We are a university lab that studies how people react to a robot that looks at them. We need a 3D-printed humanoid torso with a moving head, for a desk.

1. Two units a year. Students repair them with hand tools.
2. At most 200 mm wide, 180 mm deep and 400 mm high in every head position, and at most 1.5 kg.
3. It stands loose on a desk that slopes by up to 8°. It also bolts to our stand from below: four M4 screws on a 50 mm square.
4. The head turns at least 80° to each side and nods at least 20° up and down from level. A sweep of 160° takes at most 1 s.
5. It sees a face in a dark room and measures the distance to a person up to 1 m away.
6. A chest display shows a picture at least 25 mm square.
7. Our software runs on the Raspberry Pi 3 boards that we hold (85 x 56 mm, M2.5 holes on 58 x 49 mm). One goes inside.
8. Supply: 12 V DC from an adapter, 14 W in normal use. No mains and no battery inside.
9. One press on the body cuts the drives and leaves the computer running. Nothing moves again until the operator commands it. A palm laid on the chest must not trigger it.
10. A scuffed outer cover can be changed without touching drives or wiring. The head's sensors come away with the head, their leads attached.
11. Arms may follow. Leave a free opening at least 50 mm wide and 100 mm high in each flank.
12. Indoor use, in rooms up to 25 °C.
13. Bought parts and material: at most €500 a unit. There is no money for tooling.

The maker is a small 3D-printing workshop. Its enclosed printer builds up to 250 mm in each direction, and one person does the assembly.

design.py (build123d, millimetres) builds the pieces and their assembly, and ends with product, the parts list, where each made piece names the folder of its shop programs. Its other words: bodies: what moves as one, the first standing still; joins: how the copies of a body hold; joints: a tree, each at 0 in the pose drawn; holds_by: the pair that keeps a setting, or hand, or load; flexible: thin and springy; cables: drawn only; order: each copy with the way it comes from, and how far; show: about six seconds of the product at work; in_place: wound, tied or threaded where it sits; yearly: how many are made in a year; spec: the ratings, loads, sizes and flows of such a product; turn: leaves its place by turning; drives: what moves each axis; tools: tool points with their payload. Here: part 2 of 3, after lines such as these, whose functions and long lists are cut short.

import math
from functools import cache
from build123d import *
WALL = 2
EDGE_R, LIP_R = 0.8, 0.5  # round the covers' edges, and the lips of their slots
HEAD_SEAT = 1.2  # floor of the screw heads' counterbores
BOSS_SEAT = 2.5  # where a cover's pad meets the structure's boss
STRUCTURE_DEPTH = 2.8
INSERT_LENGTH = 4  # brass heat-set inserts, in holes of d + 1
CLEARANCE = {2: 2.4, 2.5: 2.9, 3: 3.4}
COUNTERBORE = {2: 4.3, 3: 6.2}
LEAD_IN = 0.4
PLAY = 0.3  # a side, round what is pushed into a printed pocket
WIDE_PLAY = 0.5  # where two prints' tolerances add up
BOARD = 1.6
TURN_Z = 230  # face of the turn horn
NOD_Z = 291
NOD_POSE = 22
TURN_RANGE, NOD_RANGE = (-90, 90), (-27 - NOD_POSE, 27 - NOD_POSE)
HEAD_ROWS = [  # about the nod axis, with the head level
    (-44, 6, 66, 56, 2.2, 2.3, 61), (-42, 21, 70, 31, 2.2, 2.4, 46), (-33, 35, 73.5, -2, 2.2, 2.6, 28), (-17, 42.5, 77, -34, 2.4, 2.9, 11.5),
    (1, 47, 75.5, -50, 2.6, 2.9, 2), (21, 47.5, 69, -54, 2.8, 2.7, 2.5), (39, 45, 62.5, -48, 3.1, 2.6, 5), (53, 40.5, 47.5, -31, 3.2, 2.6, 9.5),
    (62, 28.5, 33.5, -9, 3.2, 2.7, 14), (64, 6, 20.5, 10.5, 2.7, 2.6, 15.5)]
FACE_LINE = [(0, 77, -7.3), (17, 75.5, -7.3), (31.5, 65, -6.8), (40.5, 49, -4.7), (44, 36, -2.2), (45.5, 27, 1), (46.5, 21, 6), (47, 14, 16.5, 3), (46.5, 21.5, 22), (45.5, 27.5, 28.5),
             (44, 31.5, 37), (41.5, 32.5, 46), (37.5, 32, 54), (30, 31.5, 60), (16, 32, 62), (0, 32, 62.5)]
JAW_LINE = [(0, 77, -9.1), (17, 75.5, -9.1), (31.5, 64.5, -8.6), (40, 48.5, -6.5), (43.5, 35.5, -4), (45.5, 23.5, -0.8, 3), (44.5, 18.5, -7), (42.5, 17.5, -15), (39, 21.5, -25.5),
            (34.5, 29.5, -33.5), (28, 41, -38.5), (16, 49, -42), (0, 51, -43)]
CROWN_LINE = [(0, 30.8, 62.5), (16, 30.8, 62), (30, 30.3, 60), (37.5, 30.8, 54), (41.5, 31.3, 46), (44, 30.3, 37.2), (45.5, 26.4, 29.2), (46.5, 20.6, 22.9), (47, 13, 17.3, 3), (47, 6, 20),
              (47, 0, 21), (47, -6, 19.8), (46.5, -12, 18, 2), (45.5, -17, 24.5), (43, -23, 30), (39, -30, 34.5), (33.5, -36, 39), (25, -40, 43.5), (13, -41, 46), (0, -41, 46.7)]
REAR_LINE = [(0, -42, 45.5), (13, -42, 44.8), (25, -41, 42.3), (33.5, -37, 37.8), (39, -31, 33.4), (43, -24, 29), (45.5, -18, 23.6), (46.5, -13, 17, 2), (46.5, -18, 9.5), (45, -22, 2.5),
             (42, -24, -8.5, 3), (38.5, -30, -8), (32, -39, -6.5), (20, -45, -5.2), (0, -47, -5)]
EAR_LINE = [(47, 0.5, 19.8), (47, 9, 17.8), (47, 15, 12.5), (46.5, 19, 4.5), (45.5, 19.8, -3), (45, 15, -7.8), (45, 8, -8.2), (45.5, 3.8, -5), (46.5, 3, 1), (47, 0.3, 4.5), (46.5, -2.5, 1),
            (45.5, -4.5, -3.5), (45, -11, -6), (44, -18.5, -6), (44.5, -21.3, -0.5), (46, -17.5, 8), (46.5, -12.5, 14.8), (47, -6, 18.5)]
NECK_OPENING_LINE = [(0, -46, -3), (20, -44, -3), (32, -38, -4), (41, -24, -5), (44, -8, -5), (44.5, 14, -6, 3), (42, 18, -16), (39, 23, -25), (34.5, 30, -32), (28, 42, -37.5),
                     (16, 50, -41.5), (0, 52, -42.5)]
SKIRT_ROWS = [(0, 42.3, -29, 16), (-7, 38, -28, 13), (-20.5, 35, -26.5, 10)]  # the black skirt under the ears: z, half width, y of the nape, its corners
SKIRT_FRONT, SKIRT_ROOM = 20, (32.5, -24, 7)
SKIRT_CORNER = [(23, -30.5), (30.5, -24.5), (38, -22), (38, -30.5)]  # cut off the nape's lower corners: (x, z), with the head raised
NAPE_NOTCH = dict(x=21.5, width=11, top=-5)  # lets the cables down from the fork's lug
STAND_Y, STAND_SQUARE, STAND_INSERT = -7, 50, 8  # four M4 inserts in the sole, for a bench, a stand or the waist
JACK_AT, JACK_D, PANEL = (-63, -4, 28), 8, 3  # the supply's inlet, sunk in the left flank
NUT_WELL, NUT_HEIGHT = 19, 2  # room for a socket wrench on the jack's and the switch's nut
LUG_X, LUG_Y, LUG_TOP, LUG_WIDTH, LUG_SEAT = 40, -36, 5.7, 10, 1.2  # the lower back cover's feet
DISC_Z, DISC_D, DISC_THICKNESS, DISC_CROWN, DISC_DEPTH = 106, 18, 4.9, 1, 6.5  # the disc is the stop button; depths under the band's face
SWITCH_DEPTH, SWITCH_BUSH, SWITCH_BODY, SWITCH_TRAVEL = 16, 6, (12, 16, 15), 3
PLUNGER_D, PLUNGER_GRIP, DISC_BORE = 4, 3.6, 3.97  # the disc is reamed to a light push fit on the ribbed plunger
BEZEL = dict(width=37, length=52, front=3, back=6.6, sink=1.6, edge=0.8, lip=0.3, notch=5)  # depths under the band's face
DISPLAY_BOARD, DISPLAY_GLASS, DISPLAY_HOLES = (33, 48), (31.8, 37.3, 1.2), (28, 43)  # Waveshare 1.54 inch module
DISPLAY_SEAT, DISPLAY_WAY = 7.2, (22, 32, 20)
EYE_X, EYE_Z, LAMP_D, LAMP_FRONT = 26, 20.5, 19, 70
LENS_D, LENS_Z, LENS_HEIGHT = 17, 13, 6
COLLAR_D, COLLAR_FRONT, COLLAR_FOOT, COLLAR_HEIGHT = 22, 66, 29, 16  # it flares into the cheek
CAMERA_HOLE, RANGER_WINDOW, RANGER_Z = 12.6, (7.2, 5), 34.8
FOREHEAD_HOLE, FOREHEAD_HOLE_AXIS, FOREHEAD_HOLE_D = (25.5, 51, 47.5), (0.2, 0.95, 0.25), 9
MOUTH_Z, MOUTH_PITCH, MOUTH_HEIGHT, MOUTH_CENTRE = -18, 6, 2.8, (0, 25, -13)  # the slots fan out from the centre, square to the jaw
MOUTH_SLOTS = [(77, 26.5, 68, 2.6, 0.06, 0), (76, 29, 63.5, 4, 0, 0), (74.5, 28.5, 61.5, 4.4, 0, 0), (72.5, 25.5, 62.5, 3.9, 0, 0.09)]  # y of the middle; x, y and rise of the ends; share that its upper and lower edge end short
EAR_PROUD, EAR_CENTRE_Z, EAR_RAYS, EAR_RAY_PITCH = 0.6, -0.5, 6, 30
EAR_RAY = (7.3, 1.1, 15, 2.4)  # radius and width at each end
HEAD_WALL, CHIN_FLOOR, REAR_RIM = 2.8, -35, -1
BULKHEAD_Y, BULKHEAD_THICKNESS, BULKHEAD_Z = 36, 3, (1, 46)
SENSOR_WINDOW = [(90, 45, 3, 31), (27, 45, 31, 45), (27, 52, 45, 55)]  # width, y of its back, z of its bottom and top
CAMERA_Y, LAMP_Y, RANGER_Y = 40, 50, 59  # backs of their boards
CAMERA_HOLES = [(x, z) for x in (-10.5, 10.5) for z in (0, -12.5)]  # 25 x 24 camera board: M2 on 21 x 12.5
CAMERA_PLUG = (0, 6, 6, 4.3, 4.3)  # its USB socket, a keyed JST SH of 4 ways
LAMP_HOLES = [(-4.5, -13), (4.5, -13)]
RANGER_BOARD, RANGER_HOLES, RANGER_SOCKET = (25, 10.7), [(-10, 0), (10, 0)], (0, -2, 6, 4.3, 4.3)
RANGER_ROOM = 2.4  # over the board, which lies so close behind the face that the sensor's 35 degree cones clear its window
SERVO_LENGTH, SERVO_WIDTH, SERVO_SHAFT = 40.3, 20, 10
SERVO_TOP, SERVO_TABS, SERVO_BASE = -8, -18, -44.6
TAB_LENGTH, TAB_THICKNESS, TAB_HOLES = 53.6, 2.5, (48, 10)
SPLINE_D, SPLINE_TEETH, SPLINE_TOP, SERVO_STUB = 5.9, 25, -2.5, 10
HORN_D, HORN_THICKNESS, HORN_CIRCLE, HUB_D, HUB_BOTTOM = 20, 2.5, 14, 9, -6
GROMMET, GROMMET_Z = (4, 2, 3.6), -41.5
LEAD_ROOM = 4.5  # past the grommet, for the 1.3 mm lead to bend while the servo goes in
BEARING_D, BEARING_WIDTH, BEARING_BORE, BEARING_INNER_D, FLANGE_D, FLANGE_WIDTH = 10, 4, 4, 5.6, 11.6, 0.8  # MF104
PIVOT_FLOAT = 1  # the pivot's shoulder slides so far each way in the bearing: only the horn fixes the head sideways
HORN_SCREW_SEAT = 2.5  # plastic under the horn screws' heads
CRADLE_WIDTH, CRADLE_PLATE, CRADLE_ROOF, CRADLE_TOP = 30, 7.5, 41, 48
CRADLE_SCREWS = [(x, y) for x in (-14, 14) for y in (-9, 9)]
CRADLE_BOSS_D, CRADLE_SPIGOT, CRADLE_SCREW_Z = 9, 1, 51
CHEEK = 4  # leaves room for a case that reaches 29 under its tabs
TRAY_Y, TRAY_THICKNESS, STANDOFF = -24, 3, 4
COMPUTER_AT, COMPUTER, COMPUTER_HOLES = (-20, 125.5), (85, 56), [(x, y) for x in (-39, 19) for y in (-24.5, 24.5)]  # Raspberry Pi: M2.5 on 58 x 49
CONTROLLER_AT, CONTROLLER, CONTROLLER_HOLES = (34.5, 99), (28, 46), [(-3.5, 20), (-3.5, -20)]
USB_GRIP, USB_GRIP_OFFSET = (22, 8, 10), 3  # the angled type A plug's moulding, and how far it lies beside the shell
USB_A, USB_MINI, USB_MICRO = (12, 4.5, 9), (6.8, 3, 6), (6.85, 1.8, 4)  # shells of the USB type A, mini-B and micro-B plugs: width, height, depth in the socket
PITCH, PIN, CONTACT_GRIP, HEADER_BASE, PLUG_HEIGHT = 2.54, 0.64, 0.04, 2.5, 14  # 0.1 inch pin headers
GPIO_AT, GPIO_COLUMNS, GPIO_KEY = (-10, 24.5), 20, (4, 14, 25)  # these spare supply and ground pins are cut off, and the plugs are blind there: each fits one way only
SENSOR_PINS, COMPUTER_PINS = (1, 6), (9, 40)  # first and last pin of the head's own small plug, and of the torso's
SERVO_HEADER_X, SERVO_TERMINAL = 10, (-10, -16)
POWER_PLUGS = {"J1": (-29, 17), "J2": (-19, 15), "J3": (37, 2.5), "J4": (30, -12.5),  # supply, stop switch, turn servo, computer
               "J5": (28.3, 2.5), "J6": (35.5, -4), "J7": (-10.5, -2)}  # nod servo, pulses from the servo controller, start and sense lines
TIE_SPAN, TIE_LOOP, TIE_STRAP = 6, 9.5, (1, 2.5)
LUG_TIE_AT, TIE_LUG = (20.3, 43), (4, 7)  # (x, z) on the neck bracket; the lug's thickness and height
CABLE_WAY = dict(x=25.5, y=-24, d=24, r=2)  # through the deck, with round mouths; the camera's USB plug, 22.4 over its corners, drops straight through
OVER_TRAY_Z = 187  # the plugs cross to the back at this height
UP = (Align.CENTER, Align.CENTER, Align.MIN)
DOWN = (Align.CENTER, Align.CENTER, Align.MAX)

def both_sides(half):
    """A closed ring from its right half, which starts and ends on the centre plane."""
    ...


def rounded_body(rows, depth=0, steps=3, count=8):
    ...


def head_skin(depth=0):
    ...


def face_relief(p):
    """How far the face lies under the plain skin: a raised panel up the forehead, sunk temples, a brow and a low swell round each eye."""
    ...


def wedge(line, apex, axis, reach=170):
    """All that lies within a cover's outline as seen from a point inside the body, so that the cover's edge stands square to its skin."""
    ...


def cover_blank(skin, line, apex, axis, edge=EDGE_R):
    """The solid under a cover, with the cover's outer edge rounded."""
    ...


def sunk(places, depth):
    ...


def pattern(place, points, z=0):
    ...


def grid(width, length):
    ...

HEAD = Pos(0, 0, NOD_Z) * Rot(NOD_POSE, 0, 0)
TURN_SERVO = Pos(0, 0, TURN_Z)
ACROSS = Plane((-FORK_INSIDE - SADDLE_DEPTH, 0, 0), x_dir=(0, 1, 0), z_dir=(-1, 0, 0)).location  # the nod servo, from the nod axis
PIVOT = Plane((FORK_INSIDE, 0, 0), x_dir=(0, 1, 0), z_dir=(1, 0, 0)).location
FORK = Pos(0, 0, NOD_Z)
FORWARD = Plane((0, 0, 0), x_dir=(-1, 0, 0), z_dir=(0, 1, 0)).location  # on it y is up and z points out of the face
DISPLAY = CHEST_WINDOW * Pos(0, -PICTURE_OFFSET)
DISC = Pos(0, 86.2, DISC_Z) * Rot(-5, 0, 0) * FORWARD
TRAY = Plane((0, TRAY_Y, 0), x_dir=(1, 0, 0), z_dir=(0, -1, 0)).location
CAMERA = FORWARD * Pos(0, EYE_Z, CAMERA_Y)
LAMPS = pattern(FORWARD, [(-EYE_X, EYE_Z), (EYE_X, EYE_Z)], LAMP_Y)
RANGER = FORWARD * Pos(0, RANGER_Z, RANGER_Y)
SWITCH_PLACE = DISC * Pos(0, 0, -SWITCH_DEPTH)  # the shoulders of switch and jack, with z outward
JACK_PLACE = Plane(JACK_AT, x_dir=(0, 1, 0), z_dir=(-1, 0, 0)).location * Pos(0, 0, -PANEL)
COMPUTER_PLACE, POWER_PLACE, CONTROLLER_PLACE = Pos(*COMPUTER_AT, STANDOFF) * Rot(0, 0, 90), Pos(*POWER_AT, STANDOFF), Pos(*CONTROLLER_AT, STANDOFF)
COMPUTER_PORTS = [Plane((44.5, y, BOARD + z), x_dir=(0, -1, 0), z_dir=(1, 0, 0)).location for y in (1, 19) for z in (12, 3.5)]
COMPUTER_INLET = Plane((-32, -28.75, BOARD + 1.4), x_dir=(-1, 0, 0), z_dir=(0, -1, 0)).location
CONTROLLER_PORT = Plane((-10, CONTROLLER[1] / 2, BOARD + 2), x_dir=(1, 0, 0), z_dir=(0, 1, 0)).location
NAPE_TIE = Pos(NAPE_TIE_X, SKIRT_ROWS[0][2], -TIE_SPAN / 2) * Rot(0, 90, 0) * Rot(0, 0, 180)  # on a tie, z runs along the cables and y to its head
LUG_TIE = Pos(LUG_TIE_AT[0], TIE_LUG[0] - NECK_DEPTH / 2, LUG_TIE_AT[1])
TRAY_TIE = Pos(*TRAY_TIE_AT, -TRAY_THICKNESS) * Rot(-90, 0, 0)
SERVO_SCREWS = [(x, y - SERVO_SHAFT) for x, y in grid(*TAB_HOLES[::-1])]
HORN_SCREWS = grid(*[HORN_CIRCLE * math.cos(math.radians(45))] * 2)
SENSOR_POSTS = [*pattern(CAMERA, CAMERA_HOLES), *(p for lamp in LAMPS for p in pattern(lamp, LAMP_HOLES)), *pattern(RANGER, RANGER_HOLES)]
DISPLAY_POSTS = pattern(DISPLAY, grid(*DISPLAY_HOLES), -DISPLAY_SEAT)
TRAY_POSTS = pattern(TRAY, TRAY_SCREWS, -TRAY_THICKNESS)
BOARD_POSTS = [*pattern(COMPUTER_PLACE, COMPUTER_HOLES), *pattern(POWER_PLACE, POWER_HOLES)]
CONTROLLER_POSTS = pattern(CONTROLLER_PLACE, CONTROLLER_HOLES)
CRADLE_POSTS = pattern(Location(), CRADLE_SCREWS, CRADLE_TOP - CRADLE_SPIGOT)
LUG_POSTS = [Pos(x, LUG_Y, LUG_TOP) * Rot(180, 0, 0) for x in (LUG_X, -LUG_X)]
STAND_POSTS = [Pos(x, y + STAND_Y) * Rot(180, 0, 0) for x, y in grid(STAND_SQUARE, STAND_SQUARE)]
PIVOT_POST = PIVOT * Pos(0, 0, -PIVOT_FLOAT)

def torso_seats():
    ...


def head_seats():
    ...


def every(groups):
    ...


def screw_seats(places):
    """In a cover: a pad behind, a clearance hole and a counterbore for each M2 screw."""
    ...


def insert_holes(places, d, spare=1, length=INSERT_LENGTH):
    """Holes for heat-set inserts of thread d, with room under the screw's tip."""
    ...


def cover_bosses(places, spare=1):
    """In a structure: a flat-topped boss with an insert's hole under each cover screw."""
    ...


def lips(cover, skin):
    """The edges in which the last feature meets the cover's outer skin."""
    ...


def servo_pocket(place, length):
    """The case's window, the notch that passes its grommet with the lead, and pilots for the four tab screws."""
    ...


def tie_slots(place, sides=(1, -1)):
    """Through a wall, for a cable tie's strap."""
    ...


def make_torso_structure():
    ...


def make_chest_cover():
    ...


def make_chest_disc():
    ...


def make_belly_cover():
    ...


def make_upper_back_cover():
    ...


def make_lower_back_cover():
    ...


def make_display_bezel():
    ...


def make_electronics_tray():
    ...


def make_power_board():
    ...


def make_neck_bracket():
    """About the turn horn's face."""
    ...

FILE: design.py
def make_nod_cradle():
    plate = ACROSS.position.X - SERVO_TABS
    cheek_out = PIVOT_POST.position.X
    low = SERVO_SHAFT - SERVO_LENGTH / 2 - GROMMET[1] - LEAD_ROOM - 3
    with BuildPart() as cradle:
        with BuildSketch(Plane.XY.offset(CRADLE_ROOF)):
            with Locations(((cheek_out - 21) / 2, 0)):
                Rectangle(cheek_out + 21, CRADLE_WIDTH)
        extrude(amount=CRADLE_TOP - CRADLE_ROOF)
        with BuildSketch(Plane.YZ.offset(plate)) as tab_plate:
            with Locations((0, low)):
                Rectangle(CRADLE_WIDTH, CRADLE_ROOF - low, align=(Align.CENTER, Align.MIN))
            chamfer(tab_plate.vertices().group_by(Axis.Y)[0], 7)
        extrude(amount=CRADLE_PLATE)
        with BuildSketch(Plane.YZ.offset(cheek_out)):
            Circle(7)
            Polygon((7, 0), (CRADLE_WIDTH / 2, CRADLE_ROOF), (-CRADLE_WIDTH / 2, CRADLE_ROOF), (-7, 0), align=None)
        extrude(amount=-CHEEK)
        servo_pocket(ACROSS, CRADLE_PLATE + 2)
        insert_holes([PIVOT_POST], 3, 0)
        with Locations(*CRADLE_POSTS):
            Cone(CRADLE_BOSS_D / 2 + PLAY, CRADLE_BOSS_D / 2 + PLAY + LEAD_IN, CRADLE_SPIGOT, align=UP, mode=Mode.SUBTRACT)
        insert_holes(CRADLE_POSTS, 3)
    return cradle.part


# ---------------------------------------------------------------- head, about the nod axis

def u_section(z, half, nape, r, front):
    with BuildSketch(Plane.XY.offset(z)) as section:
        with Locations((0, nape)):
            Rectangle(2 * half, front - nape, align=(Align.CENTER, Align.MIN))
        fillet(section.vertices().group_by(Axis.Y)[0], r)
    return section.sketch


def make_head_structure():
    with BuildPart() as structure:
        add(head_skin(STRUCTURE_DEPTH))
        with BuildPart(mode=Mode.SUBTRACT):
            add(head_skin(STRUCTURE_DEPTH + HEAD_WALL))
            split(bisect_by=Plane.XY.offset(CHIN_FLOOR))
            with Locations((0, BULKHEAD_Y, BULKHEAD_Z[0])):  # carries the sensors
                Box(100, BULKHEAD_THICKNESS, BULKHEAD_Z[1] - BULKHEAD_Z[0], align=(Align.CENTER, Align.MAX, Align.MIN), mode=Mode.SUBTRACT)
            with Locations(*CRADLE_POSTS):
                Cylinder(CRADLE_BOSS_D / 2, 20, align=UP, mode=Mode.SUBTRACT)
        add(wedge(both_sides(NECK_OPENING_LINE), (0, 22, 12), (0, -0.15, -1)), mode=Mode.SUBTRACT)
        with Locations((0, SKIRT_ROWS[0][2], REAR_RIM)):  # the rear rim is level, to print on its supports
            Box(100, 30, 10, align=(Align.CENTER, Align.MAX, Align.MAX), mode=Mode.SUBTRACT)
        with BuildPart():
            loft([u_section(z, half, nape, r, SKIRT_FRONT) for z, half, nape, r in SKIRT_ROWS], ruled=True)
            extrude(u_section(1, *SKIRT_ROOM, SKIRT_FRONT + 1), -25, dir=(0, 0, 1), mode=Mode.SUBTRACT)
            with BuildSketch(Plane.XZ.rotated((-NOD_POSE, 0, 0))):
                Polygon(*SKIRT_CORNER[::-1], align=None)
                mirror(about=Plane.YZ)
            extrude(amount=40, both=True, mode=Mode.SUBTRACT)
            with Locations((NAPE_NOTCH["x"], SKIRT_ROOM[1], NAPE_NOTCH["top"])):
                Box(NAPE_NOTCH["width"], 2 * TIE_LOOP, 20, align=DOWN, mode=Mode.SUBTRACT)
            tie_slots(NAPE_TIE, (-1,))
        # Window, posts and cable holes for camera, lamps and distance sensor
        for width, y, bottom, top in SENSOR_WINDOW:
            with Locations((0, y, bottom)):
                Box(width, 40, top - bottom, align=(Align.CENTER, Align.MIN, Align.MIN), mode=Mode.SUBTRACT)
        for post in SENSOR_POSTS:
            with Locations(post):
                Cylinder(3.1, post.position.Y - BULKHEAD_Y + 1, align=DOWN)
        insert_holes(SENSOR_POSTS, 2)
        with BuildSketch(Plane(FORWARD).offset(BULKHEAD_Y)):
            with Locations((0, EYE_Z + 6)):
                RectangleRounded(13, 24, 2)
            with Locations((-EYE_X, EYE_Z + 2), (EYE_X, EYE_Z + 2)):
                Circle(7)
        extrude(amount=-BULKHEAD_THICKNESS, mode=Mode.SUBTRACT)
        # The cradle's screws go in from above, under the crown
        with Locations(*pattern(Location(), CRADLE_SCREWS, CRADLE_SCREW_Z)):
            Cylinder(COUNTERBORE[3] / 2, 20, align=UP, mode=Mode.SUBTRACT)
            Cylinder(CLEARANCE[3] / 2, 10, align=DOWN, mode=Mode.SUBTRACT)
        cover_bosses(every(head_seats()), 3)
    return structure.part


def make_face_cover():
    with BuildPart() as collar:
        with BuildSketch(Plane.XZ) as section:
            with BuildLine():
                Polyline((COLLAR_FOOT / 2, -COLLAR_HEIGHT), (0, -COLLAR_HEIGHT), (0, 0), (COLLAR_D / 2, 0))
                TangentArc((COLLAR_D / 2, 0), (COLLAR_FOOT / 2, -COLLAR_HEIGHT), tangent=(0, -1))
            make_face()
            fillet(section.vertices().group_by(Axis.Y)[-1].sort_by(Axis.X)[-1], EDGE_R)
        revolve(axis=Axis.Z)
    with BuildPart() as cover:
        add(cover_blank(rounded_body(HEAD_ROWS, face_relief, 5, 16), both_sides(FACE_LINE), (0, 0, 0), (0, 1, 0.6)))
        with Locations(*(lamp * Pos(0, 0, COLLAR_FRONT - LAMP_Y) for lamp in LAMPS)):
            add(collar.part)
        add(head_skin(WALL), mode=Mode.SUBTRACT)
        with BuildSketch(Plane(FORWARD).offset(BULKHEAD_Y)):
            with Locations((-EYE_X, EYE_Z), (EYE_X, EYE_Z)):
                Circle(LAMP_D / 2 + WIDE_PLAY)
            with Locations((0, EYE_Z)):
                Circle(CAMERA_HOLE / 2)
            with Locations((0, RANGER_Z)):
                RectangleRounded(*RANGER_WINDOW, 0.5)
        extrude(amount=50, mode=Mode.SUBTRACT)
        with Locations(RANGER):  # room for the distance sensor's board and its screws' heads
            Box(*(size + 2 * WIDE_PLAY for size in RANGER_BOARD), BOARD + PLAY, align=UP, mode=Mode.SUBTRACT)
            with Locations(*RANGER_HOLES):
                Cylinder(COUNTERBORE[2] / 2 + PLAY, BOARD + RANGER_ROOM, align=UP, mode=Mode.SUBTRACT)
        with BuildPart(mode=Mode.SUBTRACT):
            with Locations(Plane(FOREHEAD_HOLE, z_dir=FOREHEAD_HOLE_AXIS)):
                Cylinder(FOREHEAD_HOLE_D / 2, 16)
            mirror(about=Plane.YZ)
        skin = cover.faces().sort_by(SortBy.AREA)[-2:].sort_by(lambda f: f.center().Y)[-1]
        rims = [w for w in skin.inner_wires() if math.pi * FOREHEAD_HOLE_D < w.length < math.pi * LAMP_D]  # of the forehead holes and the camera's
        fillet([e for w in rims for e in w.edges()], EDGE_R)
        skin = cover.faces().sort_by(SortBy.AREA)[-2:].sort_by(lambda f: f.center().Y)[-1]
        fillet(skin.inner_wires().sort_by_distance(RANGER.position)[0].edges(), LIP_R)
        screw_seats(head_seats()["Face cover"])
    return cover.part


def make_jaw_cover():
    with BuildPart() as cover:
        add(cover_blank(head_skin(), both_sides(JAW_LINE), (0, 15, 6), (0, 0.8, -1)))
        with BuildPart(mode=Mode.SUBTRACT):
            add(head_skin(WALL))
            split(bisect_by=Plane.XY.offset(HEAD_ROWS[0][0] + BOSS_SEAT))  # the chin is filled level with its screw's pad
        centre, reach = Vector(MOUTH_CENTRE), 65
        for k, (middle, x, y, rise, *short) in enumerate(MOUTH_SLOTS):
            z = MOUTH_Z - k * MOUTH_PITCH
            rays = [Vector(p) - centre for p in ((-x, y, z + rise), (0, middle, z), (x, y, z + rise))]
            line, half = [Vector(ray.X, ray.Z) * reach / ray.Y for ray in rays], MOUTH_HEIGHT / 2 * reach / rays[1].Y
            upper, lower = (Edge.make_three_point_arc(*(p + (0, side * half) for p in line)).trim(share, 1 - share) for side, share in zip((1, -1), short))
            with BuildSketch(Plane(Pos(centre) * FORWARD).offset(reach)) as slot:
                make_face([upper, lower, *(Edge.make_line(upper @ end, lower @ end) for end in (0, 1))])
            loft([Vertex(centre), slot.sketch.face()], ruled=True, mode=Mode.SUBTRACT)
            fillet(lips(cover, head_skin()), LIP_R)
        screw_seats(head_seats()["Jaw cover"])
    return cover.part


def make_crown_cover():
    with BuildPart() as cover:
        add(cover_blank(head_skin(), both_sides(CROWN_LINE), (0, 0, 0), (0, -0.1, 1)))
        add(head_skin(WALL), mode=Mode.SUBTRACT)
        screw_seats(head_seats()["Crown cover"])
    return cover.part


def make_rear_head_cover():
    with BuildPart() as cover:
        add(cover_blank(head_skin(), both_sides(REAR_LINE), (0, 0, 0), (0, -1, 0.3)))
        add(head_skin(WALL), mode=Mode.SUBTRACT)
        screw_seats(head_seats()["Rear head cover"])
    return cover.part


@cache
def make_right_ear():
    inner, narrow, outer, wide = EAR_RAY
    with BuildPart() as ear:
        add(cover_blank(head_skin(-EAR_PROUD), EAR_LINE, (0, 0, 0), (1, 0, 0)))
        add(head_skin(WALL), mode=Mode.SUBTRACT)
        with BuildSketch(Plane.YZ.offset(35)):
            with Locations((0, EAR_CENTRE_Z)):
                with PolarLocations(0, EAR_RAYS, 90 - EAR_RAY_PITCH * (EAR_RAYS - 1) / 2, EAR_RAY_PITCH * EAR_RAYS):
                    Polygon((inner, -narrow / 2), (outer, -wide / 2), (outer, wide / 2), (inner, narrow / 2), align=None)
        extrude(amount=20, mode=Mode.SUBTRACT)
        fillet(lips(ear, head_skin(-EAR_PROUD)), LIP_R)
        screw_seats(head_seats()["Right ear"])
    return ear.part


def make_left_ear():
    with BuildPart() as ear:
        add(mirror(make_right_ear(), about=Plane.YZ, mode=Mode.PRIVATE))
    return ear.part


# ---------------------------------------------------------------- bought parts

def socket_screw(d, length, head_d, socket):
    """ISO 4762."""
    with BuildPart() as screw:
        Cylinder(head_d / 2, d, align=UP)
        chamfer(screw.edges().sort_by(Axis.Z)[-1], d / 10)
        Cylinder(d / 2, length, align=DOWN)
        with BuildSketch(Plane.XY.offset(d)):
            RegularPolygon(socket / 2, 6, major_radius=False)
        extrude(amount=-0.55 * d, mode=Mode.SUBTRACT)
    return screw.part


def domed_screw(d, length, head_d, rim, height, crown_d, socket):
    with BuildPart() as screw:
        with BuildSketch(Plane.XZ):
            with BuildLine():
                Polyline((crown_d / 2, height), (0, height), (0, -length), (d / 2 - 0.35, -length), (d / 2, 0.35 - length), (d / 2, 0), (head_d / 2, 0), (head_d / 2, rim))
                RadiusArc((head_d / 2, rim), (crown_d / 2, height), -0.6 * head_d)
            make_face()
        revolve(axis=Axis.Z)
        with BuildSketch(Plane.XY.offset(height)):
            if socket:
                RegularPolygon(socket / 2, 6, major_radius=False)
            else:
                Rectangle(d, 0.7)
                Rectangle(0.7, d)
        extrude(amount=-0.65 * height, mode=Mode.SUBTRACT)
    return screw.part


def button_screw(length):
    """ISO 7380, M3."""
    return domed_screw(3, length, 5.7, 0.25, 1.65, 2.5, 2)


def make_servo_screw():
    return domed_screw(2.9, 9.5, 5.6, 1.1, 2.4, 3.6, None)


def ring(outside, bore, height, align=UP):
    with BuildPart() as part:
        Cylinder(outside / 2, height, align=align)
        Cylinder(bore / 2, height, align=align, mode=Mode.SUBTRACT)
    return part.part


def brass_insert(d, length=INSERT_LENGTH):
    return ring(d + 1, d, length, DOWN)


def make_pivot_screw():
    """Shoulder screw; its origin is the step between shoulder and thread."""
    shoulder = BEARING_WIDTH + 2 * PIVOT_FLOAT
    with BuildPart() as screw:
        Cylinder(1.5, INSERT_LENGTH, align=DOWN)
        Cylinder((BEARING_BORE - 0.03) / 2, shoulder, align=UP)
        with Locations((0, 0, shoulder)):
            Cylinder(3, 1.6, align=UP)
        with BuildSketch(Plane.XY.offset(shoulder + 1.6)):
            RegularPolygon(1, 6, major_radius=False)
        extrude(amount=-1.8, mode=Mode.SUBTRACT)
    return screw.part


def make_pivot_outer_ring():
    with BuildPart() as outer:
        Cylinder(BEARING_D / 2, BEARING_WIDTH, align=UP)
        with Locations((0, 0, BEARING_WIDTH)):
            Cylinder(FLANGE_D / 2, FLANGE_WIDTH, align=DOWN)
        Hole(BEARING_INNER_D / 2 + 0.6)
    return outer.part


def spline_section(z):
    with BuildSketch(Plane.XY.offset(z)) as section:
        Polygon(*((r * math.cos(a), r * math.sin(a)) for k in range(2 * SPLINE_TEETH) for r, a in [(SPLINE_D / 2 - 0.3 * (k % 2), k * math.pi / SPLINE_TEETH)]), align=None)
    return section.sketch


def make_servo_case():
    with BuildPart() as case:
        with BuildSketch(Plane.XY.offset(SERVO_BASE)):
            with Locations((0, -SERVO_SHAFT)):
                RectangleRounded(SERVO_WIDTH, SERVO_LENGTH, 1.5)
        extrude(amount=SERVO_TOP - SERVO_BASE)
        chamfer(case.faces().sort_by(Axis.Z)[-1].edges(), 1)
        with BuildSketch(Plane.XY.offset(SERVO_TABS)):
            with Locations((0, -SERVO_SHAFT)):
                RectangleRounded(SERVO_WIDTH - 1, TAB_LENGTH, 1.5)
            with Locations(*SERVO_SCREWS):
                Circle(2, mode=Mode.SUBTRACT)
        extrude(amount=TAB_THICKNESS)
        with Locations((0, -SERVO_SHAFT, SERVO_TABS + TAB_THICKNESS)):
            Box(1.5, TAB_LENGTH - 2, 1.5, align=UP)
        with Locations((0, 0, SERVO_TOP)):
            Cylinder(6.5, 1.5, align=UP)
        with Locations((0, SERVO_LENGTH / 2 - SERVO_SHAFT, GROMMET_Z)):
            Box(*GROMMET, align=(Align.CENTER, Align.MIN, Align.CENTER))
        Cylinder(3.05, SERVO_STUB - HUB_BOTTOM + 0.05, align=DOWN, mode=Mode.SUBTRACT)
    return case.part


def make_servo_output():
    with BuildPart() as output:
        with Locations((0, 0, HUB_BOTTOM)):
            Cylinder(3, SERVO_STUB, align=DOWN)
        extrude(spline_section(HUB_BOTTOM), SPLINE_TOP - HUB_BOTTOM)
        Cylinder(1.5, 8.5, align=DOWN, mode=Mode.SUBTRACT)
    return output.part


def make_servo_horn():
    with BuildPart() as horn:
        Cylinder(HORN_D / 2, HORN_THICKNESS, align=DOWN)
        Cylinder(HUB_D / 2, -HUB_BOTTOM, align=DOWN)
        extrude(spline_section(HUB_BOTTOM), SPLINE_TOP - HUB_BOTTOM, mode=Mode.SUBTRACT)
        Hole(1.6)
        with Locations(*HORN_SCREWS):
            Hole(1.5, HORN_THICKNESS)
    return horn.part


def bare_board(size, holes, d, r=2):
    with BuildSketch() as outline:
        RectangleRounded(*size, r)
        with Locations(*holes):
            Circle(d / 2, mode=Mode.SUBTRACT)
    extrude(outline.sketch, BOARD)


def fitted(parts, z=BOARD, align=UP):
    """Blocks (x, y, width, length, height) on a board."""
    for x, y, *size in parts:
        with Locations((x, y, z)):
            Box(*size, align=align)


def pins(columns, rows, key):
    """Places of a header's pins, without those whose numbers are in key."""
    return [((k // rows - (columns - 1) / 2) * PITCH, (k % rows - (rows - 1) / 2) * PITCH) for k in range(columns * rows) if k + 1 not in key]


def pin_header(at, columns, rows, key=()):
    """2.54 mm pin header."""
    fitted([(*at, columns * PITCH, rows * PITCH, HEADER_BASE)])
    with Locations(*pattern(Pos(at), pins(columns, rows, key), BOARD + HEADER_BASE)):
        Box(PIN, PIN, 6, align=UP)


def header_plug(columns, rows, key=()):
    """Crimp housing for a 2.54 mm pin header, with a polarising peg in each way of key. The chamfered corner marks pin 1."""
    with BuildPart() as plug:
        Box(columns * PITCH, rows * PITCH - 0.1, PLUG_HEIGHT, align=UP)
        chamfer(plug.edges().filter_by(Axis.Z)[0], 0.6)
        with Locations(*pins(columns, rows, key)):
            Box(PIN - CONTACT_GRIP, PIN, 7, align=UP, mode=Mode.SUBTRACT)
    return plug.part


def gpio_plug(first, last):
    """The plug for that stretch of the computer's 40 pins."""
    return header_plug((last - first + 1) // 2, 2, [pin - first + 1 for pin in GPIO_KEY])


def usb_sockets(places, shell):
    with Locations(*places):
        Box(shell[0] + 0.1, shell[1] - CONTACT_GRIP, shell[2], align=DOWN, mode=Mode.SUBTRACT)


def usb_plug(shell, grip, offset=0):
    """The shell and, 1.5 clear of the socket, the moulded grip."""
    with BuildPart() as plug:
        with Locations((0, 0, 1.5)):
            Box(*shell[:2], shell[2] + 1.5, align=DOWN)
        with BuildSketch(Plane.XY.offset(1.5)):
            with Locations((offset, 0)):
                RectangleRounded(*grip[:2], 2)
        extrude(amount=grip[2])
    return plug.part


def make_computer():
    with BuildPart() as computer:
        bare_board(COMPUTER, COMPUTER_HOLES, 2.75, 3)
        fitted([(36, 19, 17, 13.5, 15.5), (36, 1, 17, 13.5, 15.5), (34, -17.7, 21, 16, 13.5),  # USB and network sockets
                (-10.5, -23.5, 15, 11.5, 6.2), (-32, -26, 7.5, 5.5, 2.8), (11, -22.5, 6, 13, 6),  # video, supply and sound
                (2.5, -16.5, 4, 22, 5.5), (-38.5, 0, 4, 22, 5.5), (-15, 3, 14, 14, 1.2), (14, 7, 9, 9, 1)])
        fitted([(-37.5, 0, 15, 11, 1.4)], 0, DOWN)  # memory card
        pin_header(GPIO_AT, GPIO_COLUMNS, 2, GPIO_KEY)
        usb_sockets(COMPUTER_PORTS, USB_A)
        usb_sockets([COMPUTER_INLET], USB_MICRO)
    return computer.part


def make_servo_controller():
    with BuildPart() as controller:
        bare_board(CONTROLLER, CONTROLLER_HOLES, 2.2, 0.5)
        fitted([(-10, 18.5, 7.6, 9, 4), (*SERVO_TERMINAL, 7, 7.5, 8.5), (-1.5, 0, 9, 9, 1)])  # USB socket, servo supply terminal, processor
        pin_header((SERVO_HEADER_X, 0), 3, 18)
        usb_sockets([CONTROLLER_PORT], USB_MINI)
    return controller.part


def make_display():
    with BuildPart() as display:
        bare_board(DISPLAY_BOARD, grid(*DISPLAY_HOLES), 2.4)
        fitted([(0, 0, *DISPLAY_GLASS)])
        fitted([(0, -11, 20, 7, 5)], 0, DOWN)
    return display.part


def make_camera():
    with BuildPart() as camera:
        with Locations((0, -2.5)):
            Box(25, 24, BOARD, align=UP)
        with Locations(*CAMERA_HOLES):
            Hole(1.1)
        fitted([(0, 0, 15, 15, 6)])
        fitted([CAMERA_PLUG], 0, DOWN)
        Cylinder(7, 23.5, align=UP)  # M12 lens
        with Locations((0, 0, 23.5)):
            Cone(2, 4.5, 1.5, align=DOWN, mode=Mode.SUBTRACT)
    return camera.part


def make_lamp():
    with BuildPart() as lamp:
        with BuildSketch():
            Circle(LAMP_D / 2 - 0.5)
            with Locations((0, -8)):
                RectangleRounded(15, 16, 2)
            with Locations(*LAMP_HOLES):
                Circle(1.1, mode=Mode.SUBTRACT)
        extrude(amount=BOARD)
        with Locations((0, 0, BOARD)):
            Cylinder(LAMP_D / 2, LAMP_FRONT - LAMP_Y - BOARD, align=UP)
        with Locations((0, 0, LENS_Z)):
            Cylinder(LENS_D / 2, LENS_HEIGHT, align=UP, mode=Mode.SUBTRACT)
            Cylinder(LENS_D / 2 - 0.4, LAMP_FRONT - LAMP_Y, align=UP, mode=Mode.SUBTRACT)  # the lip that keeps the lens
    return lamp.part


def make_lamp_lens():
    with BuildPart() as lens:
        with BuildSketch(Plane.XZ):
            with BuildLine():
                Polyline((0, 5), (0, 0), (LENS_D / 2, 0), (LENS_D / 2, LENS_HEIGHT), (LENS_D / 2 - 1.2, LENS_HEIGHT), (5.5, 2))
                RadiusArc((5.5, 2), (0, 5), -6.6)
            make_face()
        revolve(axis=Axis.Z)
    return lens.part


def make_distance_sensor():
    with BuildPart() as sensor:
        Box(*RANGER_BOARD, BOARD, align=UP)
        with Locations(*RANGER_HOLES):
            Hole(1.1)
        fitted([(0, 0, 4.4, 2.4, 1)])
        fitted([RANGER_SOCKET], 0, DOWN)
    return sensor.part

def make_cable_tie():
    thickness, width = TIE_STRAP
    with BuildPart() as tie:
        with BuildSketch() as loop:
            with Locations((0, -TIE_LOOP / 2)):
                RectangleRounded(TIE_SPAN + 2 * thickness, TIE_LOOP + 2 * thickness, thickness + 0.4)
                RectangleRounded(TIE_SPAN, TIE_LOOP, 0.4, mode=Mode.SUBTRACT)
        extrude(loop.sketch, width / 2, both=True)
        with Locations((1, 0)):
            Box(4.5, 3.8, 4.5, align=(Align.CENTER, Align.MIN, Align.CENTER))
    return tie.part


def make_stop_switch():
    """Its origin is the shoulder behind the bush."""
    with BuildPart() as switch:
        Box(*SWITCH_BODY, align=DOWN)
        Cylinder(JACK_D / 2, SWITCH_BUSH, align=UP)
        with Locations((-2.5, 0, -SWITCH_BODY[2]), (2.5, 0, -SWITCH_BODY[2])):
            Box(0.8, 2.8, 5, align=DOWN)
        with Locations((0, 0, -SWITCH_TRAVEL)):
            Cylinder(PLUNGER_D / 2 + 0.05, SWITCH_TRAVEL + SWITCH_BUSH, align=UP, mode=Mode.SUBTRACT)
    return switch.part


def make_stop_plunger():
    with BuildPart() as plunger:
        Cylinder(PLUNGER_D / 2, SWITCH_DEPTH - DISC_DEPTH + PLUNGER_GRIP, align=UP)
        chamfer(plunger.edges().sort_by(Axis.Z)[-1], 0.3)
    return plunger.part


def make_supply_jack():
    """Its origin is the shoulder behind the bush."""
    with BuildPart() as jack:
        Cylinder(5.5, 8, align=DOWN)
        Cylinder(JACK_D / 2, 6, align=UP)
        with Locations((-2, 0, -8), (2, 0, -8)):
            Box(0.5, 2.8, 5, align=DOWN)
        with Locations((0, 0, -3.5)):
            Cylinder(2.8, 9.5, align=UP, mode=Mode.SUBTRACT)  # takes a 5.5 x 2.5 barrel plug
            Cylinder(1.25, 8, align=UP)
    return jack.part


def panel_nut():
    with BuildPart() as nut:
        with BuildSketch():
            RegularPolygon(5, 6, major_radius=False)
            Circle(JACK_D / 2, mode=Mode.SUBTRACT)
        extrude(amount=NUT_HEIGHT)
    return nut.part


# ---------------------------------------------------------------- fasteners: their places, by what they fix

def placed(where, places):
    return [where * place for place in places]


def raised(places, height):
    return sunk(places, -height)


NOD_SERVO, NOD_HORN = HEAD * ACROSS, FORK * ACROSS
FASTENERS = {
    "M2 insert": {"Torso structure": [*sunk(every(torso_seats()), BOSS_SEAT), *LUG_POSTS, *DISPLAY_POSTS], "Electronics tray": placed(TRAY, CONTROLLER_POSTS),
                  "Head structure": placed(HEAD, [*sunk(every(head_seats()), BOSS_SEAT), *SENSOR_POSTS])},
    "M2.5 insert": {"Electronics tray": placed(TRAY, BOARD_POSTS)},
    "M3 insert": {"Torso structure": TRAY_POSTS, "Nod cradle": placed(HEAD, [*CRADLE_POSTS, PIVOT_POST])},
    "M4 insert": {"Torso structure": STAND_POSTS},
    "Cover screw": {**{name: sunk(places, HEAD_SEAT) for name, places in torso_seats().items()}, "Feet": raised(LUG_POSTS, LUG_SEAT),
                    **{name: placed(HEAD, sunk(places, HEAD_SEAT)) for name, places in head_seats().items()}},
    "Module screw": {"Servo controller": placed(TRAY, raised(CONTROLLER_POSTS, BOARD)), "Sensors": placed(HEAD, raised(SENSOR_POSTS, BOARD))},
    "Display screw": {"Display bezel": raised(DISPLAY_POSTS, DISPLAY_SEAT - BEZEL["front"] - BEZEL["sink"])},
    "Board screw": {"Boards": placed(TRAY, raised(BOARD_POSTS, BOARD))},
    "Frame screw": {"Electronics tray": raised(TRAY_POSTS, TRAY_THICKNESS), "Head structure": pattern(HEAD, CRADLE_SCREWS, CRADLE_SCREW_Z)},
    "Pivot screw": {"Pivot": [HEAD * PIVOT_POST]},
    "Servo screw": {name: pattern(servo, SERVO_SCREWS, SERVO_TABS + TAB_THICKNESS) for name, servo in (("Turn servo", TURN_SERVO), ("Nod servo", NOD_SERVO))},
    "Horn screw": {name: pattern(horn, HORN_SCREWS, HORN_SCREW_SEAT) for name, horn in (("Turn horn", TURN_SERVO), ("Nod horn", NOD_HORN))},
    "Spline screw": {"Turn horn": [TURN_SERVO], "Nod horn": [NOD_HORN]}}
PLUG_Z = BOARD + HEADER_BASE
SENSOR_PLUG, GPIO_PLUG = (TRAY * COMPUTER_PLACE * Pos(*GPIO_AT, PLUG_Z) * Pos(((first + last - 1) / 2 - GPIO_COLUMNS) * PITCH / 2, 0) for first, last in (SENSOR_PINS, COMPUTER_PINS))
USB_PLUGS = placed(TRAY * COMPUTER_PLACE, COMPUTER_PORTS[1::-1])  # servo controller, camera
MICRO_PLUG, MINI_PLUG = TRAY * COMPUTER_PLACE * COMPUTER_INLET, TRAY * CONTROLLER_PLACE * CONTROLLER_PORT
TIES = [HEAD * NAPE_TIE, TURN_SERVO * LUG_TIE, TRAY * TRAY_TIE]
SERVO_PLUGS = pattern(TRAY * CONTROLLER_PLACE, [(SERVO_HEADER_X, (8.5 - channel) * PITCH) for channel in (0, 1, 2, 3)], PLUG_Z)  # pulses of nod and turn, positions of nod and turn


def fasteners(name, part):
    return [place * part for place in every(FASTENERS[name])]


if __name__ == "__main__":
    servo_case, servo_output, servo_horn = make_servo_case(), make_servo_output(), make_servo_horn()
    lamp, lamp_lens, servo_plug, m2_screw = make_lamp(), make_lamp_lens(), header_plug(3, 1), socket_screw(2, 5, 3.8, 1.5)
    type_a_plug, cable_tie = usb_plug(USB_A, USB_GRIP, USB_GRIP_OFFSET), make_cable_tie()
    assembly = Compound(children=[
        Location() * make_torso_structure(),  # Torso structure-1
        Location() * make_upper_back_cover(),  # Upper back cover-1
        Location() * make_lower_back_cover(),  # Lower back cover-1
        Location() * make_chest_cover(),  # Chest cover-1
        Location() * make_belly_cover(),  # Belly cover-1
        DISC * Pos(0, 0, -DISC_DEPTH) * make_chest_disc(),  # Chest disc-1
        DISPLAY * make_display_bezel(),  # Display bezel-1
        DISPLAY * Pos(0, 0, -DISPLAY_SEAT) * make_display(),  # Display-1
        TRAY * make_electronics_tray(),  # Electronics tray-1
        TRAY * COMPUTER_PLACE * make_computer(),  # Computer-1
        TRAY * CONTROLLER_PLACE * make_servo_controller(),  # Servo controller-1
        TRAY * POWER_PLACE * make_power_board(),  # Power board-1
        SWITCH_PLACE * make_stop_switch(),  # Stop switch-1
        SWITCH_PLACE * make_stop_plunger(),  # Stop plunger-1
        SWITCH_PLACE * Pos(0, 0, PANEL) * panel_nut(),  # Switch nut-1
        JACK_PLACE * make_supply_jack(),  # Supply jack-1
        JACK_PLACE * Pos(0, 0, PANEL) * panel_nut(),  # Jack nut-1
        GPIO_PLUG * gpio_plug(*COMPUTER_PINS),  # Computer plug-1
        SENSOR_PLUG * gpio_plug(*SENSOR_PINS),  # Sensor plug-1
        *[place * type_a_plug for place in USB_PLUGS],  # USB plug
        MICRO_PLUG * usb_plug(USB_MICRO, (15, 6, 7), 2),  # Micro USB plug-1
        MINI_PLUG * usb_plug(USB_MINI, (11, 8, 16)),  # Mini USB plug-1
        *[place * servo_plug for place in SERVO_PLUGS],  # Servo plug
        *[place * servo_case for place in (TURN_SERVO, NOD_SERVO)],  # Servo case
        *[place * servo_output for place in (TURN_SERVO, NOD_HORN)],  # Servo output
        *[place * servo_horn for place in (TURN_SERVO, NOD_HORN)],  # Servo horn
        TURN_SERVO * make_neck_bracket(),  # Neck bracket-1
        FORK * PIVOT * make_pivot_outer_ring(),  # Pivot outer ring-1
        FORK * PIVOT * ring(BEARING_INNER_D, BEARING_BORE, BEARING_WIDTH),  # Pivot inner ring-1
        HEAD * make_nod_cradle(),  # Nod cradle-1
        HEAD * make_head_structure(),  # Head structure-1
        HEAD * make_face_cover(),  # Face cover-1
        HEAD * make_jaw_cover(),  # Jaw cover-1
        HEAD * make_crown_cover(),  # Crown cover-1
        HEAD * make_rear_head_cover(),  # Rear head cover-1
        HEAD * make_right_ear(),  # Right ear-1
        HEAD * make_left_ear(),  # Left ear-1
        *[place * cable_tie for place in TIES],  # Cable tie
        HEAD * CAMERA * make_camera(),  # Camera-1
        HEAD * RANGER * make_distance_sensor(),  # Distance sensor-1
        *[HEAD * place * lamp for place in LAMPS],  # Infrared lamp
        *[HEAD * place * Pos(0, 0, LENS_Z) * lamp_lens for place in LAMPS],  # Lamp lens
        *fasteners("M2 insert", brass_insert(2)),  # M2 insert
        *fasteners("M2.5 insert", brass_insert(2.5)),  # M2.5 insert
        *fasteners("M3 insert", brass_insert(3)),  # M3 insert
        *fasteners("M4 insert", brass_insert(4, STAND_INSERT)),  # M4 insert
        *fasteners("Cover screw", m2_screw),  # Cover screw
        *fasteners("Module screw", m2_screw),  # Module screw
        *fasteners("Display screw", socket_screw(2, 6, 3.8, 1.5)),  # Display screw
        *fasteners("Board screw", socket_screw(2.5, 6, 4.5, 2)),  # Board screw
        *fasteners("Frame screw", socket_screw(3, 8, 5.5, 2.5)),  # Frame screw
        *fasteners("Pivot screw", make_pivot_screw()),  # Pivot screw
        *fasteners("Servo screw", make_servo_screw()),  # Servo screw
        *fasteners("Horn screw", button_screw(5)),  # Horn screw
        *fasteners("Spline screw", button_screw(6)),  # Spline screw
    ])


# ---------------------------------------------------------------- product

def xyz(place, *point):
    return [round(v, 3) for v in (place * Pos(*(point or (0, 0, 0)))).position]


def way(place, *direction):
    return [round(v, 5) for v in Plane(place).from_local_coords(direction or (0, 0, 1)) - place.position]


def copies(name, *groups):
    """Names and places of the fasteners of that name in the groups."""
    listed = [(group, place) for group, places in FASTENERS[name].items() for place in places]
    return [(f"{name}-{k}", place) for k, (group, place) in enumerate(listed, 1) if group in groups]


def names(name, *groups):
    return [copy for copy, _ in copies(name, *groups)]


def put(what, direction, travel=20):
    return {"put": [what] if isinstance(what, str) else what, "from": direction, "travel": travel}


def fix(name, *groups):
    return [put(copy, way(place), 12) for copy, place in copies(name, *groups)]


def cable(d, finish, *runs, shift=(0, 0, 0)):
    """A cable through runs of (body, points)."""
    stops = [(body, Vector(p) + shift) for body, points in runs for p in points]
    def heading(k):
        return sum(((stops[j + 1][1] - stops[j][1]).normalized() for j in (k - 1, k) if 0 <= j < len(stops) - 1), Vector()).normalized()
    return {"d": d, "finish": finish + " plastic", "through": [[body, [round(v, 2) for v in p], [round(v, 3) for v in heading(k)]] for k, (body, p) in enumerate(stops)]}


def lead(d, colours, *runs, across=(1, 0, 0)):
    """Wires side by side."""
    return [cable(d, colour, *runs, shift=Vector(across) * d * (k - (len(colours) - 1) / 2)) for k, colour in enumerate(colours)]


def in_head(*points):
    return "head", [xyz(HEAD, *p) for p in points]


def into(place, x=0, y=0, height=PLUG_HEIGHT):
    """The last two points of a cable that enters a plug from above."""
    return [xyz(place, x, y, height + 3), xyz(place, x, y, height)]


def printed(name, finish, material="PLA"):
    return {name: {"folder": name.lower().replace(" ", "_"), "material": material, "finish": finish}}


def thread(d, pitch, start, end, male=False):
    return {"male": male, "d": d, "pitch": pitch, "from": start, "to": end}


WHITE, BLACK = "#f2f2f0 plastic", "#141416 plastic"
HEAD_COVERS = ["Face cover", "Jaw cover", "Crown cover", "Rear head cover", "Right ear", "Left ear"]
SERVO, LAMP = "standard metal-geared analogue hobby servo with position output, 40 x 20 mm, 4.8 to 6 V, 0.95 N m, 2.5 A stalled, two ball bearings", "infrared LED module with lens, 850 nm 3.3 V 1 W"
BEARING = "flanged ball bearing MF104ZZ 4 x 10 x 4"
SWITCH = "latching push switch with M8 bush and ribbed 4 mm plunger, 5 A 28 V DC, 2.5 N"
PANEL_NUT = {"bought": "panel nut M8 x 0.75, 10 across flats", "finish": "nickel", "grams": 0.6, "threads": [thread(JACK_D, 0.75, [0, 0, 0], [0, 0, NUT_HEIGHT])]}
BACK, FRONT, ABOVE, LEFT, RIGHT = [0, -1, 0], [0, 1, 0], [0, 0, 1], [-1, 0, 0], [1, 0, 0]
POWER_BOARD = TRAY * POWER_PLACE
GROMMET_END = (0, SERVO_LENGTH / 2 - SERVO_SHAFT + GROMMET[1], GROMMET_Z)
PAIR = ("red", "black")


def power_plug(name, height=15):
    return [xyz(POWER_BOARD, *POWER_PLUGS[name], BOARD + z) for z in (height, 0)]


def pulse_lead(channel, colour, x):
    """Signal and ground of one channel, from the servo controller to their two ways of J6, x from its middle."""
    plug, out = SERVO_PLUGS[channel], 1.6 * (1 - channel)
    return lead(1.3, (colour, "black"), ("torso", [*into(plug)[::-1], (44.5, -51.3 - out, plug.position.Z - 5), (44, -50 - out, 100), (44, -45 - out, 70), (44, -44 - out, 51),
                                                   (40 + x / 2, -43.5 - 2 * out, 43.5), *((px + x, y, z) for px, y, z in power_plug("J6", 9))]))


def through_the_deck(middle, pull):
    """The way of a head cable's plug from its socket outward: pulled off, across the back, forward over the tray, and up through the deck."""
    x, y, z = middle.position + Vector(pull)
    moves = [pull, (CABLE_WAY["x"] - x, 0, 0), (0, 0, OVER_TRAY_Z - z), (0, CABLE_WAY["y"] - y, 0), (0, 0, 50), (0, -50, 0)]
    return [[round(v, 3) for v in move] for move in moves if Vector(move).length > 0.001]


def down_the_neck(side, out):
    """A cable's way from the nape's tie to the tray's, side of the bundle's middle and out from the wall that it is tied to."""
    def tied(place, wall, *along):
        return [xyz(place, side, -wall - out, z) for z in along]

    def beside(*points):
        return [(x + side, y - out, z) for x, y, z in points]
    arch = [(-9, -23.7, -2.5), (-2.5, -24, 3), (-1, -24.5, 13), (3, -24, 23), (11, -22, 26), (18, -19.5, 21)]
    return (("head", tied(TIES[0], SKIRT_ROOM[1] - SKIRT_ROWS[0][2], -2, 2)), in_head(*((x + side, y + out, z + side) for x, y, z in arch)),
            ("neck", [*beside((LUG_TIE_AT[0], -12, NOD_Z - 3)), *tied(TIES[1], TIE_LUG[0], 6, 0, -5)]),
            ("torso", [*beside((18.7, -16.5, 255), (16.5, -25, 237), (17.5, -26, 219), (18.5, -23.5, 207), (20, -12, 200), (22, 3, 196), (22, 8, 184), (20, -2, 175), (17.5, -14, 175.5),
                               (16, -23.5, 168)), *tied(TIES[2], TRAY_THICKNESS, 3, -3)]))


def position_wire(channel, start, *runs):
    """A servo's fourth wire: from its grommet beside the lead, then to its input of the servo controller."""
    beside, (body, (x, y, z)) = 2.4, start
    return cable(0.9, "grey", (body, [(x - beside, y, z)]), *runs, ("torso", into(SERVO_PLUGS[channel], -PITCH - beside)), shift=(beside, 0, 0))


# The servos' leads, from the grommet to the electronics
NOD_WAY = (in_head((12.5, -1.5, -18), (7, -7, -20), (4, -15, -13), (0, -17.5, 0), (-10, -18, 11), (-22, -18.5, 11), (-28, -19.5, 4), (-22.5, -20, -2.5)), *down_the_neck(0, 3.8))
TURN_WAY = [(0, 17, 187), (4, 21, 178), (18, 12, 168), (28, -10, 171), (29, -26, 170), (31, -43, 148)]


product = {
    "name": "Printed humanoid torso with a turning and nodding head",
    "yearly": 2,
    "pieces": {
        **{k: v for name in ("Torso structure", "Neck bracket", "Nod cradle", "Electronics tray") for k, v in printed(name, BLACK).items()},
        **printed("Head structure", BLACK, "ABS"),  # its posts bear the heat of the camera and the lamps
        **{k: v for name in ("Upper back cover", "Lower back cover", "Chest cover", "Belly cover", "Display bezel", *HEAD_COVERS) for k, v in printed(name, WHITE).items()},
        **printed("Chest disc", "#dcdcdc plastic"),
        "Power board": {"folder": "power_board", "material": "FR4", "finish": BLACK},
        "Servo case": {"bought": SERVO, "finish": BLACK, "grams": 52.5},
        "Servo output": {"bought": SERVO, "finish": "brass", "grams": 2.5, "threads": [thread(3, 0.5, [0, 0, SPLINE_TOP], [0, 0, -8.5])]},
        "Servo horn": {"bought": "aluminium disc horn 20 mm, 25 teeth, 4 x M3", "finish": "aluminium", "material": "aluminium 6061-T6", "grams": 2.3,
                       "threads": [thread(3, 0.5, [x, y, 0], [x, y, -HORN_THICKNESS]) for x, y in HORN_SCREWS]},
        "Pivot outer ring": {"bought": BEARING, "finish": "steel", "material": "bearing steel 100Cr6", "grams": 1.4},
        "Pivot inner ring": {"bought": BEARING, "finish": "steel", "material": "bearing steel 100Cr6", "grams": 0.4},
        "Computer": {"bought": "Raspberry Pi 3 B single-board computer 5 V 4 W", "finish": "#10301c plastic", "grams": 42},
        "Servo controller": {"bought": "Pololu Mini Maestro 18 servo controller 5 V 0.2 W", "finish": "#10301c plastic", "grams": 10},
        "Display": {"bought": "electronic paper display module 1.54 inch 3.3 V 0.03 W", "finish": "#a9adac plastic", "grams": 11},
        "Camera": {"bought": "night-vision USB camera module 5 MP with M12 lens and two lamp outputs, 5 V 0.8 W", "finish": BLACK, "grams": 12},
        "Infrared lamp": {"bought": LAMP, "finish": BLACK, "grams": 4},
        "Lamp lens": {"bought": LAMP, "finish": "#b4b8bc plastic", "material": "acrylic", "grams": 1},
        "Distance sensor": {"bought": "VL53L0X time-of-flight distance sensor board 3.3 V 0.03 W", "finish": BLACK, "grams": 0.5},
        "Stop switch": {"bought": SWITCH, "finish": BLACK, "grams": 6, "threads": [thread(JACK_D, 0.75, [0, 0, 0], [0, 0, SWITCH_BUSH], True)]},
        "Stop plunger": {"bought": SWITCH, "finish": "nickel", "grams": 1},
        "Switch nut": PANEL_NUT,
        "Supply jack": {"bought": "DC panel jack 5.5 x 2.5, 24 V 5 A", "finish": "nickel", "grams": 4, "threads": [thread(JACK_D, 0.75, [0, 0, 0], [0, 0, 6], True)]},
        "Jack nut": PANEL_NUT,
        "Computer plug": {"bought": "crimp plug 2 x 16, 2.54 mm, keyed by two polarising pegs", "finish": BLACK, "grams": 3.2},
        "Sensor plug": {"bought": "crimp plug 2 x 3, 2.54 mm, keyed by a polarising peg", "finish": BLACK, "grams": 0.7},
        "USB plug": {"bought": "moulded USB type A plug, angled", "finish": BLACK, "grams": 4},
        "Mini USB plug": {"bought": "moulded USB mini-B plug", "finish": BLACK, "grams": 2},
        "Micro USB plug": {"bought": "moulded USB micro-B supply plug, angled, 3 A", "finish": BLACK, "grams": 1.5},
        "Cable tie": {"bought": "nylon cable tie 2.5 x 100", "finish": BLACK, "material": "PA6", "flexible": True, "grams": 0.1},
        "Servo plug": {"bought": "servo plug 1 x 3, 2.54 mm, 3 A", "finish": BLACK, "grams": 0.4},
        "M2 insert": {"bought": "INSERT M2x4"},
        "M2.5 insert": {"bought": "INSERT M2.5x4"},
        "M3 insert": {"bought": "INSERT M3x4"},
        "M4 insert": {"bought": "INSERT M4x8"},
        "Cover screw": {"bought": "ISO4762 M2x5", "finish": "blackened steel"},
        "Module screw": {"bought": "ISO4762 M2x5", "finish": "blackened steel"},
        "Display screw": {"bought": "ISO4762 M2x6", "finish": "blackened steel"},
        "Board screw": {"bought": "ISO4762 M2.5x6", "finish": "blackened steel"},
        "Frame screw": {"bought": "ISO4762 M3x8", "finish": "blackened steel"},
        "Pivot screw": {"bought": "low-head shoulder screw 4 x 6, M3 x 4", "finish": "steel", "material": "stainless steel 303", "grams": 1.1,
                        "threads": [thread(3, 0.5, [0, 0, 0], [0, 0, -INSERT_LENGTH], True)]},
        "Servo screw": {"bought": "TAPPING 2.9x9.5", "finish": "blackened steel"},
        "Horn screw": {"bought": "ISO7380 M3x5", "finish": "blackened steel"},
        "Spline screw": {"bought": "ISO7380 M3x6", "finish": "blackened steel"}},
    "bodies": {
        "torso": ["Torso structure-1"],
        "button": ["Stop plunger-1", "Chest disc-1"],
        "neck": ["Neck bracket-1", "Servo output-1", "Servo output-2", "Servo horn-1", "Servo horn-2", "Pivot outer ring-1", "Cable tie-2",
                 *names("Horn screw", "Turn horn", "Nod horn"), *names("Spline screw", "Turn horn", "Nod horn")],
        "head": ["Head structure-1", "Nod cradle-1", "Servo case-2", "Pivot inner ring-1", "Pivot screw-1", "Camera-1", "Distance sensor-1", "Infrared lamp-1", "Infrared lamp-2",
                 "Lamp lens-1", "Lamp lens-2", "Cable tie-1", *(f"{name}-1" for name in HEAD_COVERS), *names("Cover screw", *HEAD_COVERS), *names("M2 insert", "Head structure"),
                 *names("M3 insert", "Nod cradle"), *names("Module screw", "Sensors"), *names("Frame screw", "Head structure"), *names("Servo screw", "Nod servo")]},
    "joins": [*([copy, f"{host}-1", "press"] for name in ("M2 insert", "M2.5 insert", "M3 insert", "M4 insert") for host in FASTENERS[name] for copy in names(name, host)),
              ["Pivot outer ring-1", "Neck bracket-1", "press"], ["Chest disc-1", "Stop plunger-1", "press"],
              ["Cable tie-1", "Head structure-1", "tie"], ["Cable tie-2", "Neck bracket-1", "tie"], ["Cable tie-3", "Electronics tray-1", "tie"],
              *([plug, "Computer-1", "press"] for plug in ("Computer plug-1", "Sensor plug-1", "USB plug-1", "USB plug-2", "Micro USB plug-1")),
              *([plug, "Servo controller-1", "press"] for plug in ("Mini USB plug-1", "Servo plug-1", "Servo plug-2", "Servo plug-3", "Servo plug-4"))],
    "joints": [{"name": "turn", "type": "hinge", "on": "torso", "moves": "neck", "at": [0, 0, TURN_Z], "axis": ABOVE, "range": TURN_RANGE},
               {"name": "nod", "type": "hinge", "on": "neck", "moves": "head", "at": [0, 0, NOD_Z], "axis": RIGHT, "range": NOD_RANGE},
               {"name": "stop", "type": "slide", "on": "torso", "moves": "button", "at": xyz(SWITCH_PLACE), "axis": way(SWITCH_PLACE, 0, 0, -1), "range": [0, SWITCH_TRAVEL],
                "holds_by": ["Stop switch-1", "Stop plunger-1"]}],
    # Both servos drive directly. They stall at 0.95 N m on 5 V and bear a third of that for good.
    # The controller ramps them to full speed in 0.1 s, which asks 0.04 N m of the sole's 0.15 N m grip on a bench.
    "drives": [{"joint": "turn", "by": ["Servo case-1", "Servo output-1"], "rated": 0.32, "peak": 0.95, "speed": 330, "brake": False},
               {"joint": "nod", "by": ["Servo case-2", "Servo output-2"], "rated": 0.32, "peak": 0.95, "speed": 330, "brake": False}],
    "tools": [{"on": "Camera-1", "at": xyz(HEAD, 0, COLLAR_FRONT, EYE_Z), "payload_kg": 0}],
    # Supply: a 12 V 5 A adapter on the jack (anything to 24 V will do), to J1 of the power board; 3.9 A at the most; no mains and no cell on board
    #   Inlet: fuse F1 and surge diode D3. Each rail has its own series diode against a reversed supply, reservoir, and step-down converter with soft start and current limit.
    #   Servo rail, 5.5 V 5 A: D2, C2, the stop switch on J2, converter U2, C3, and a resettable fuse for each servo. The chest disc latches in and cuts both drives (2.7 A on the switch).
    #   Computer rail, 5.1 V 2.5 A: D1, C1, converter U1, J4, to the computer's micro USB inlet and its own fuse. It stays on at a stop.
    #   Turn servo (2.5 A stalled): fuse F2, J3, orange, red and brown lead. Nod servo (2.5 A stalled): fuse F3, J5, white, red and black lead, lengthened to 500 mm.
    #   The fuses hold 1.1 A (the lasting torque takes 0.85 A) and trip from 1.95 A; through fuse and lead a blocked servo draws 2.35 A or more, at 4.8 V or more.
    #   Restart interlock: U2 holds itself on through both fused feeds. A stop, a tripped fuse, a short or a loss of supply drops it within 60 ms, and releasing the disc restarts nothing.
    #   J7 takes LIVE to GPIO 27 and START from GPIO 22. When LIVE falls, the computer ends the pulses.
    #   Only at the operator's command does it give the rising edge on START that U2 needs, read both positions with the pulses still off, send them as targets, and ramp on from there.
    #   Pulses: controller channel 0 (nod) and 1 (turn), each with its ground, to J6 and on to the servos' headers. The controller's own servo supply terminal stays empty.
    #   Positions: each servo's fourth wire has a plug of its own, on controller channel 2 (nod) and 3 (turn), which are set as analogue inputs.
    #   These plugs are marked with their channel and their signal side. The nod's wire is lengthened to 500 mm, like its lead.
    #   J1 is a JST VH, J2 a Micro-Fit, J4 a JST XH, J6 a JST PH and J7 a JST ZH: no plug fits another's socket. J3 and J5 are marked servo headers.
    #   Each servo has its own amplifier and potentiometer, and no brake. Its plug has the supply in the middle, and takes no harm if turned round.
    #   Servo controller: 5 V and commands by USB from the computer. Display: 3.3 V and SPI by a ribbon from the computer plug. Distance sensor: 3.3 V and I2C from the sensor plug.
    #   Camera: a round, flexible USB lead of four cores to the computer. Lamps: 3.3 V from the camera board, trimmed to 0.15 A each, so that the port gives under 0.5 A.
    #   The head's three cables, and the position wire beside the servo lead, cross one joint at a time: an arch between nape and fork takes the nod; the bow behind the neck and a loop under the deck take the turn.
    #   Each ends in a plug of its own that passes the deck, so that the head comes off with its sensors and leads in place.
    #   The camera's and the distance sensor's cables run close along the servo lead
    #   The plugs at the power board, camera, display and distance sensor aren't drawn
    "cables": [
        *lead(1.3, ("white", "red", "black"),
              ("head", [xyz(NOD_SERVO, *GROMMET_END)]), *NOD_WAY,
              ("torso", [(13, -36, 148), (15, -46, 128), (18, -49, 104), (22, -50.5, 82), (28, -52, 56), *power_plug("J5", PLUG_HEIGHT + HEADER_BASE)])),
        *lead(1.3, ("orange", "red", "brown"),
              ("torso", [xyz(TURN_SERVO, *GROMMET_END), *TURN_WAY, (32, -49, 120), (33, -49, 104),
                         (35, -50.5, 82), (37, -52, 56), *power_plug("J3", PLUG_HEIGHT + HEADER_BASE)])),
        *pulse_lead(0, "white", -2), *pulse_lead(1, "orange", 2),
        position_wire(2, ("head", xyz(NOD_SERVO, 1.1, *GROMMET_END[1:])), *NOD_WAY, ("torso", [(13, -36, 148), (28, -50, 134), (37, -51.5, 121)])),
        position_wire(3, ("torso", xyz(TURN_SERVO, 0, GROMMET_END[1], GROMMET_Z + 1.1)), ("torso", [*TURN_WAY, (34, -47, 130), (37, -49.5, 118)])),
        cable(2, "black", ("torso", [*into(GPIO_PLUG, -14)[::-1], (-40, -52, 105), (-35, -46, 100), (-31, -41, 92), (-22, -40, 85), (-8, -40, 80), (-5, -41, 64), (-9, -43, 50), *power_plug("J7", 7)])),
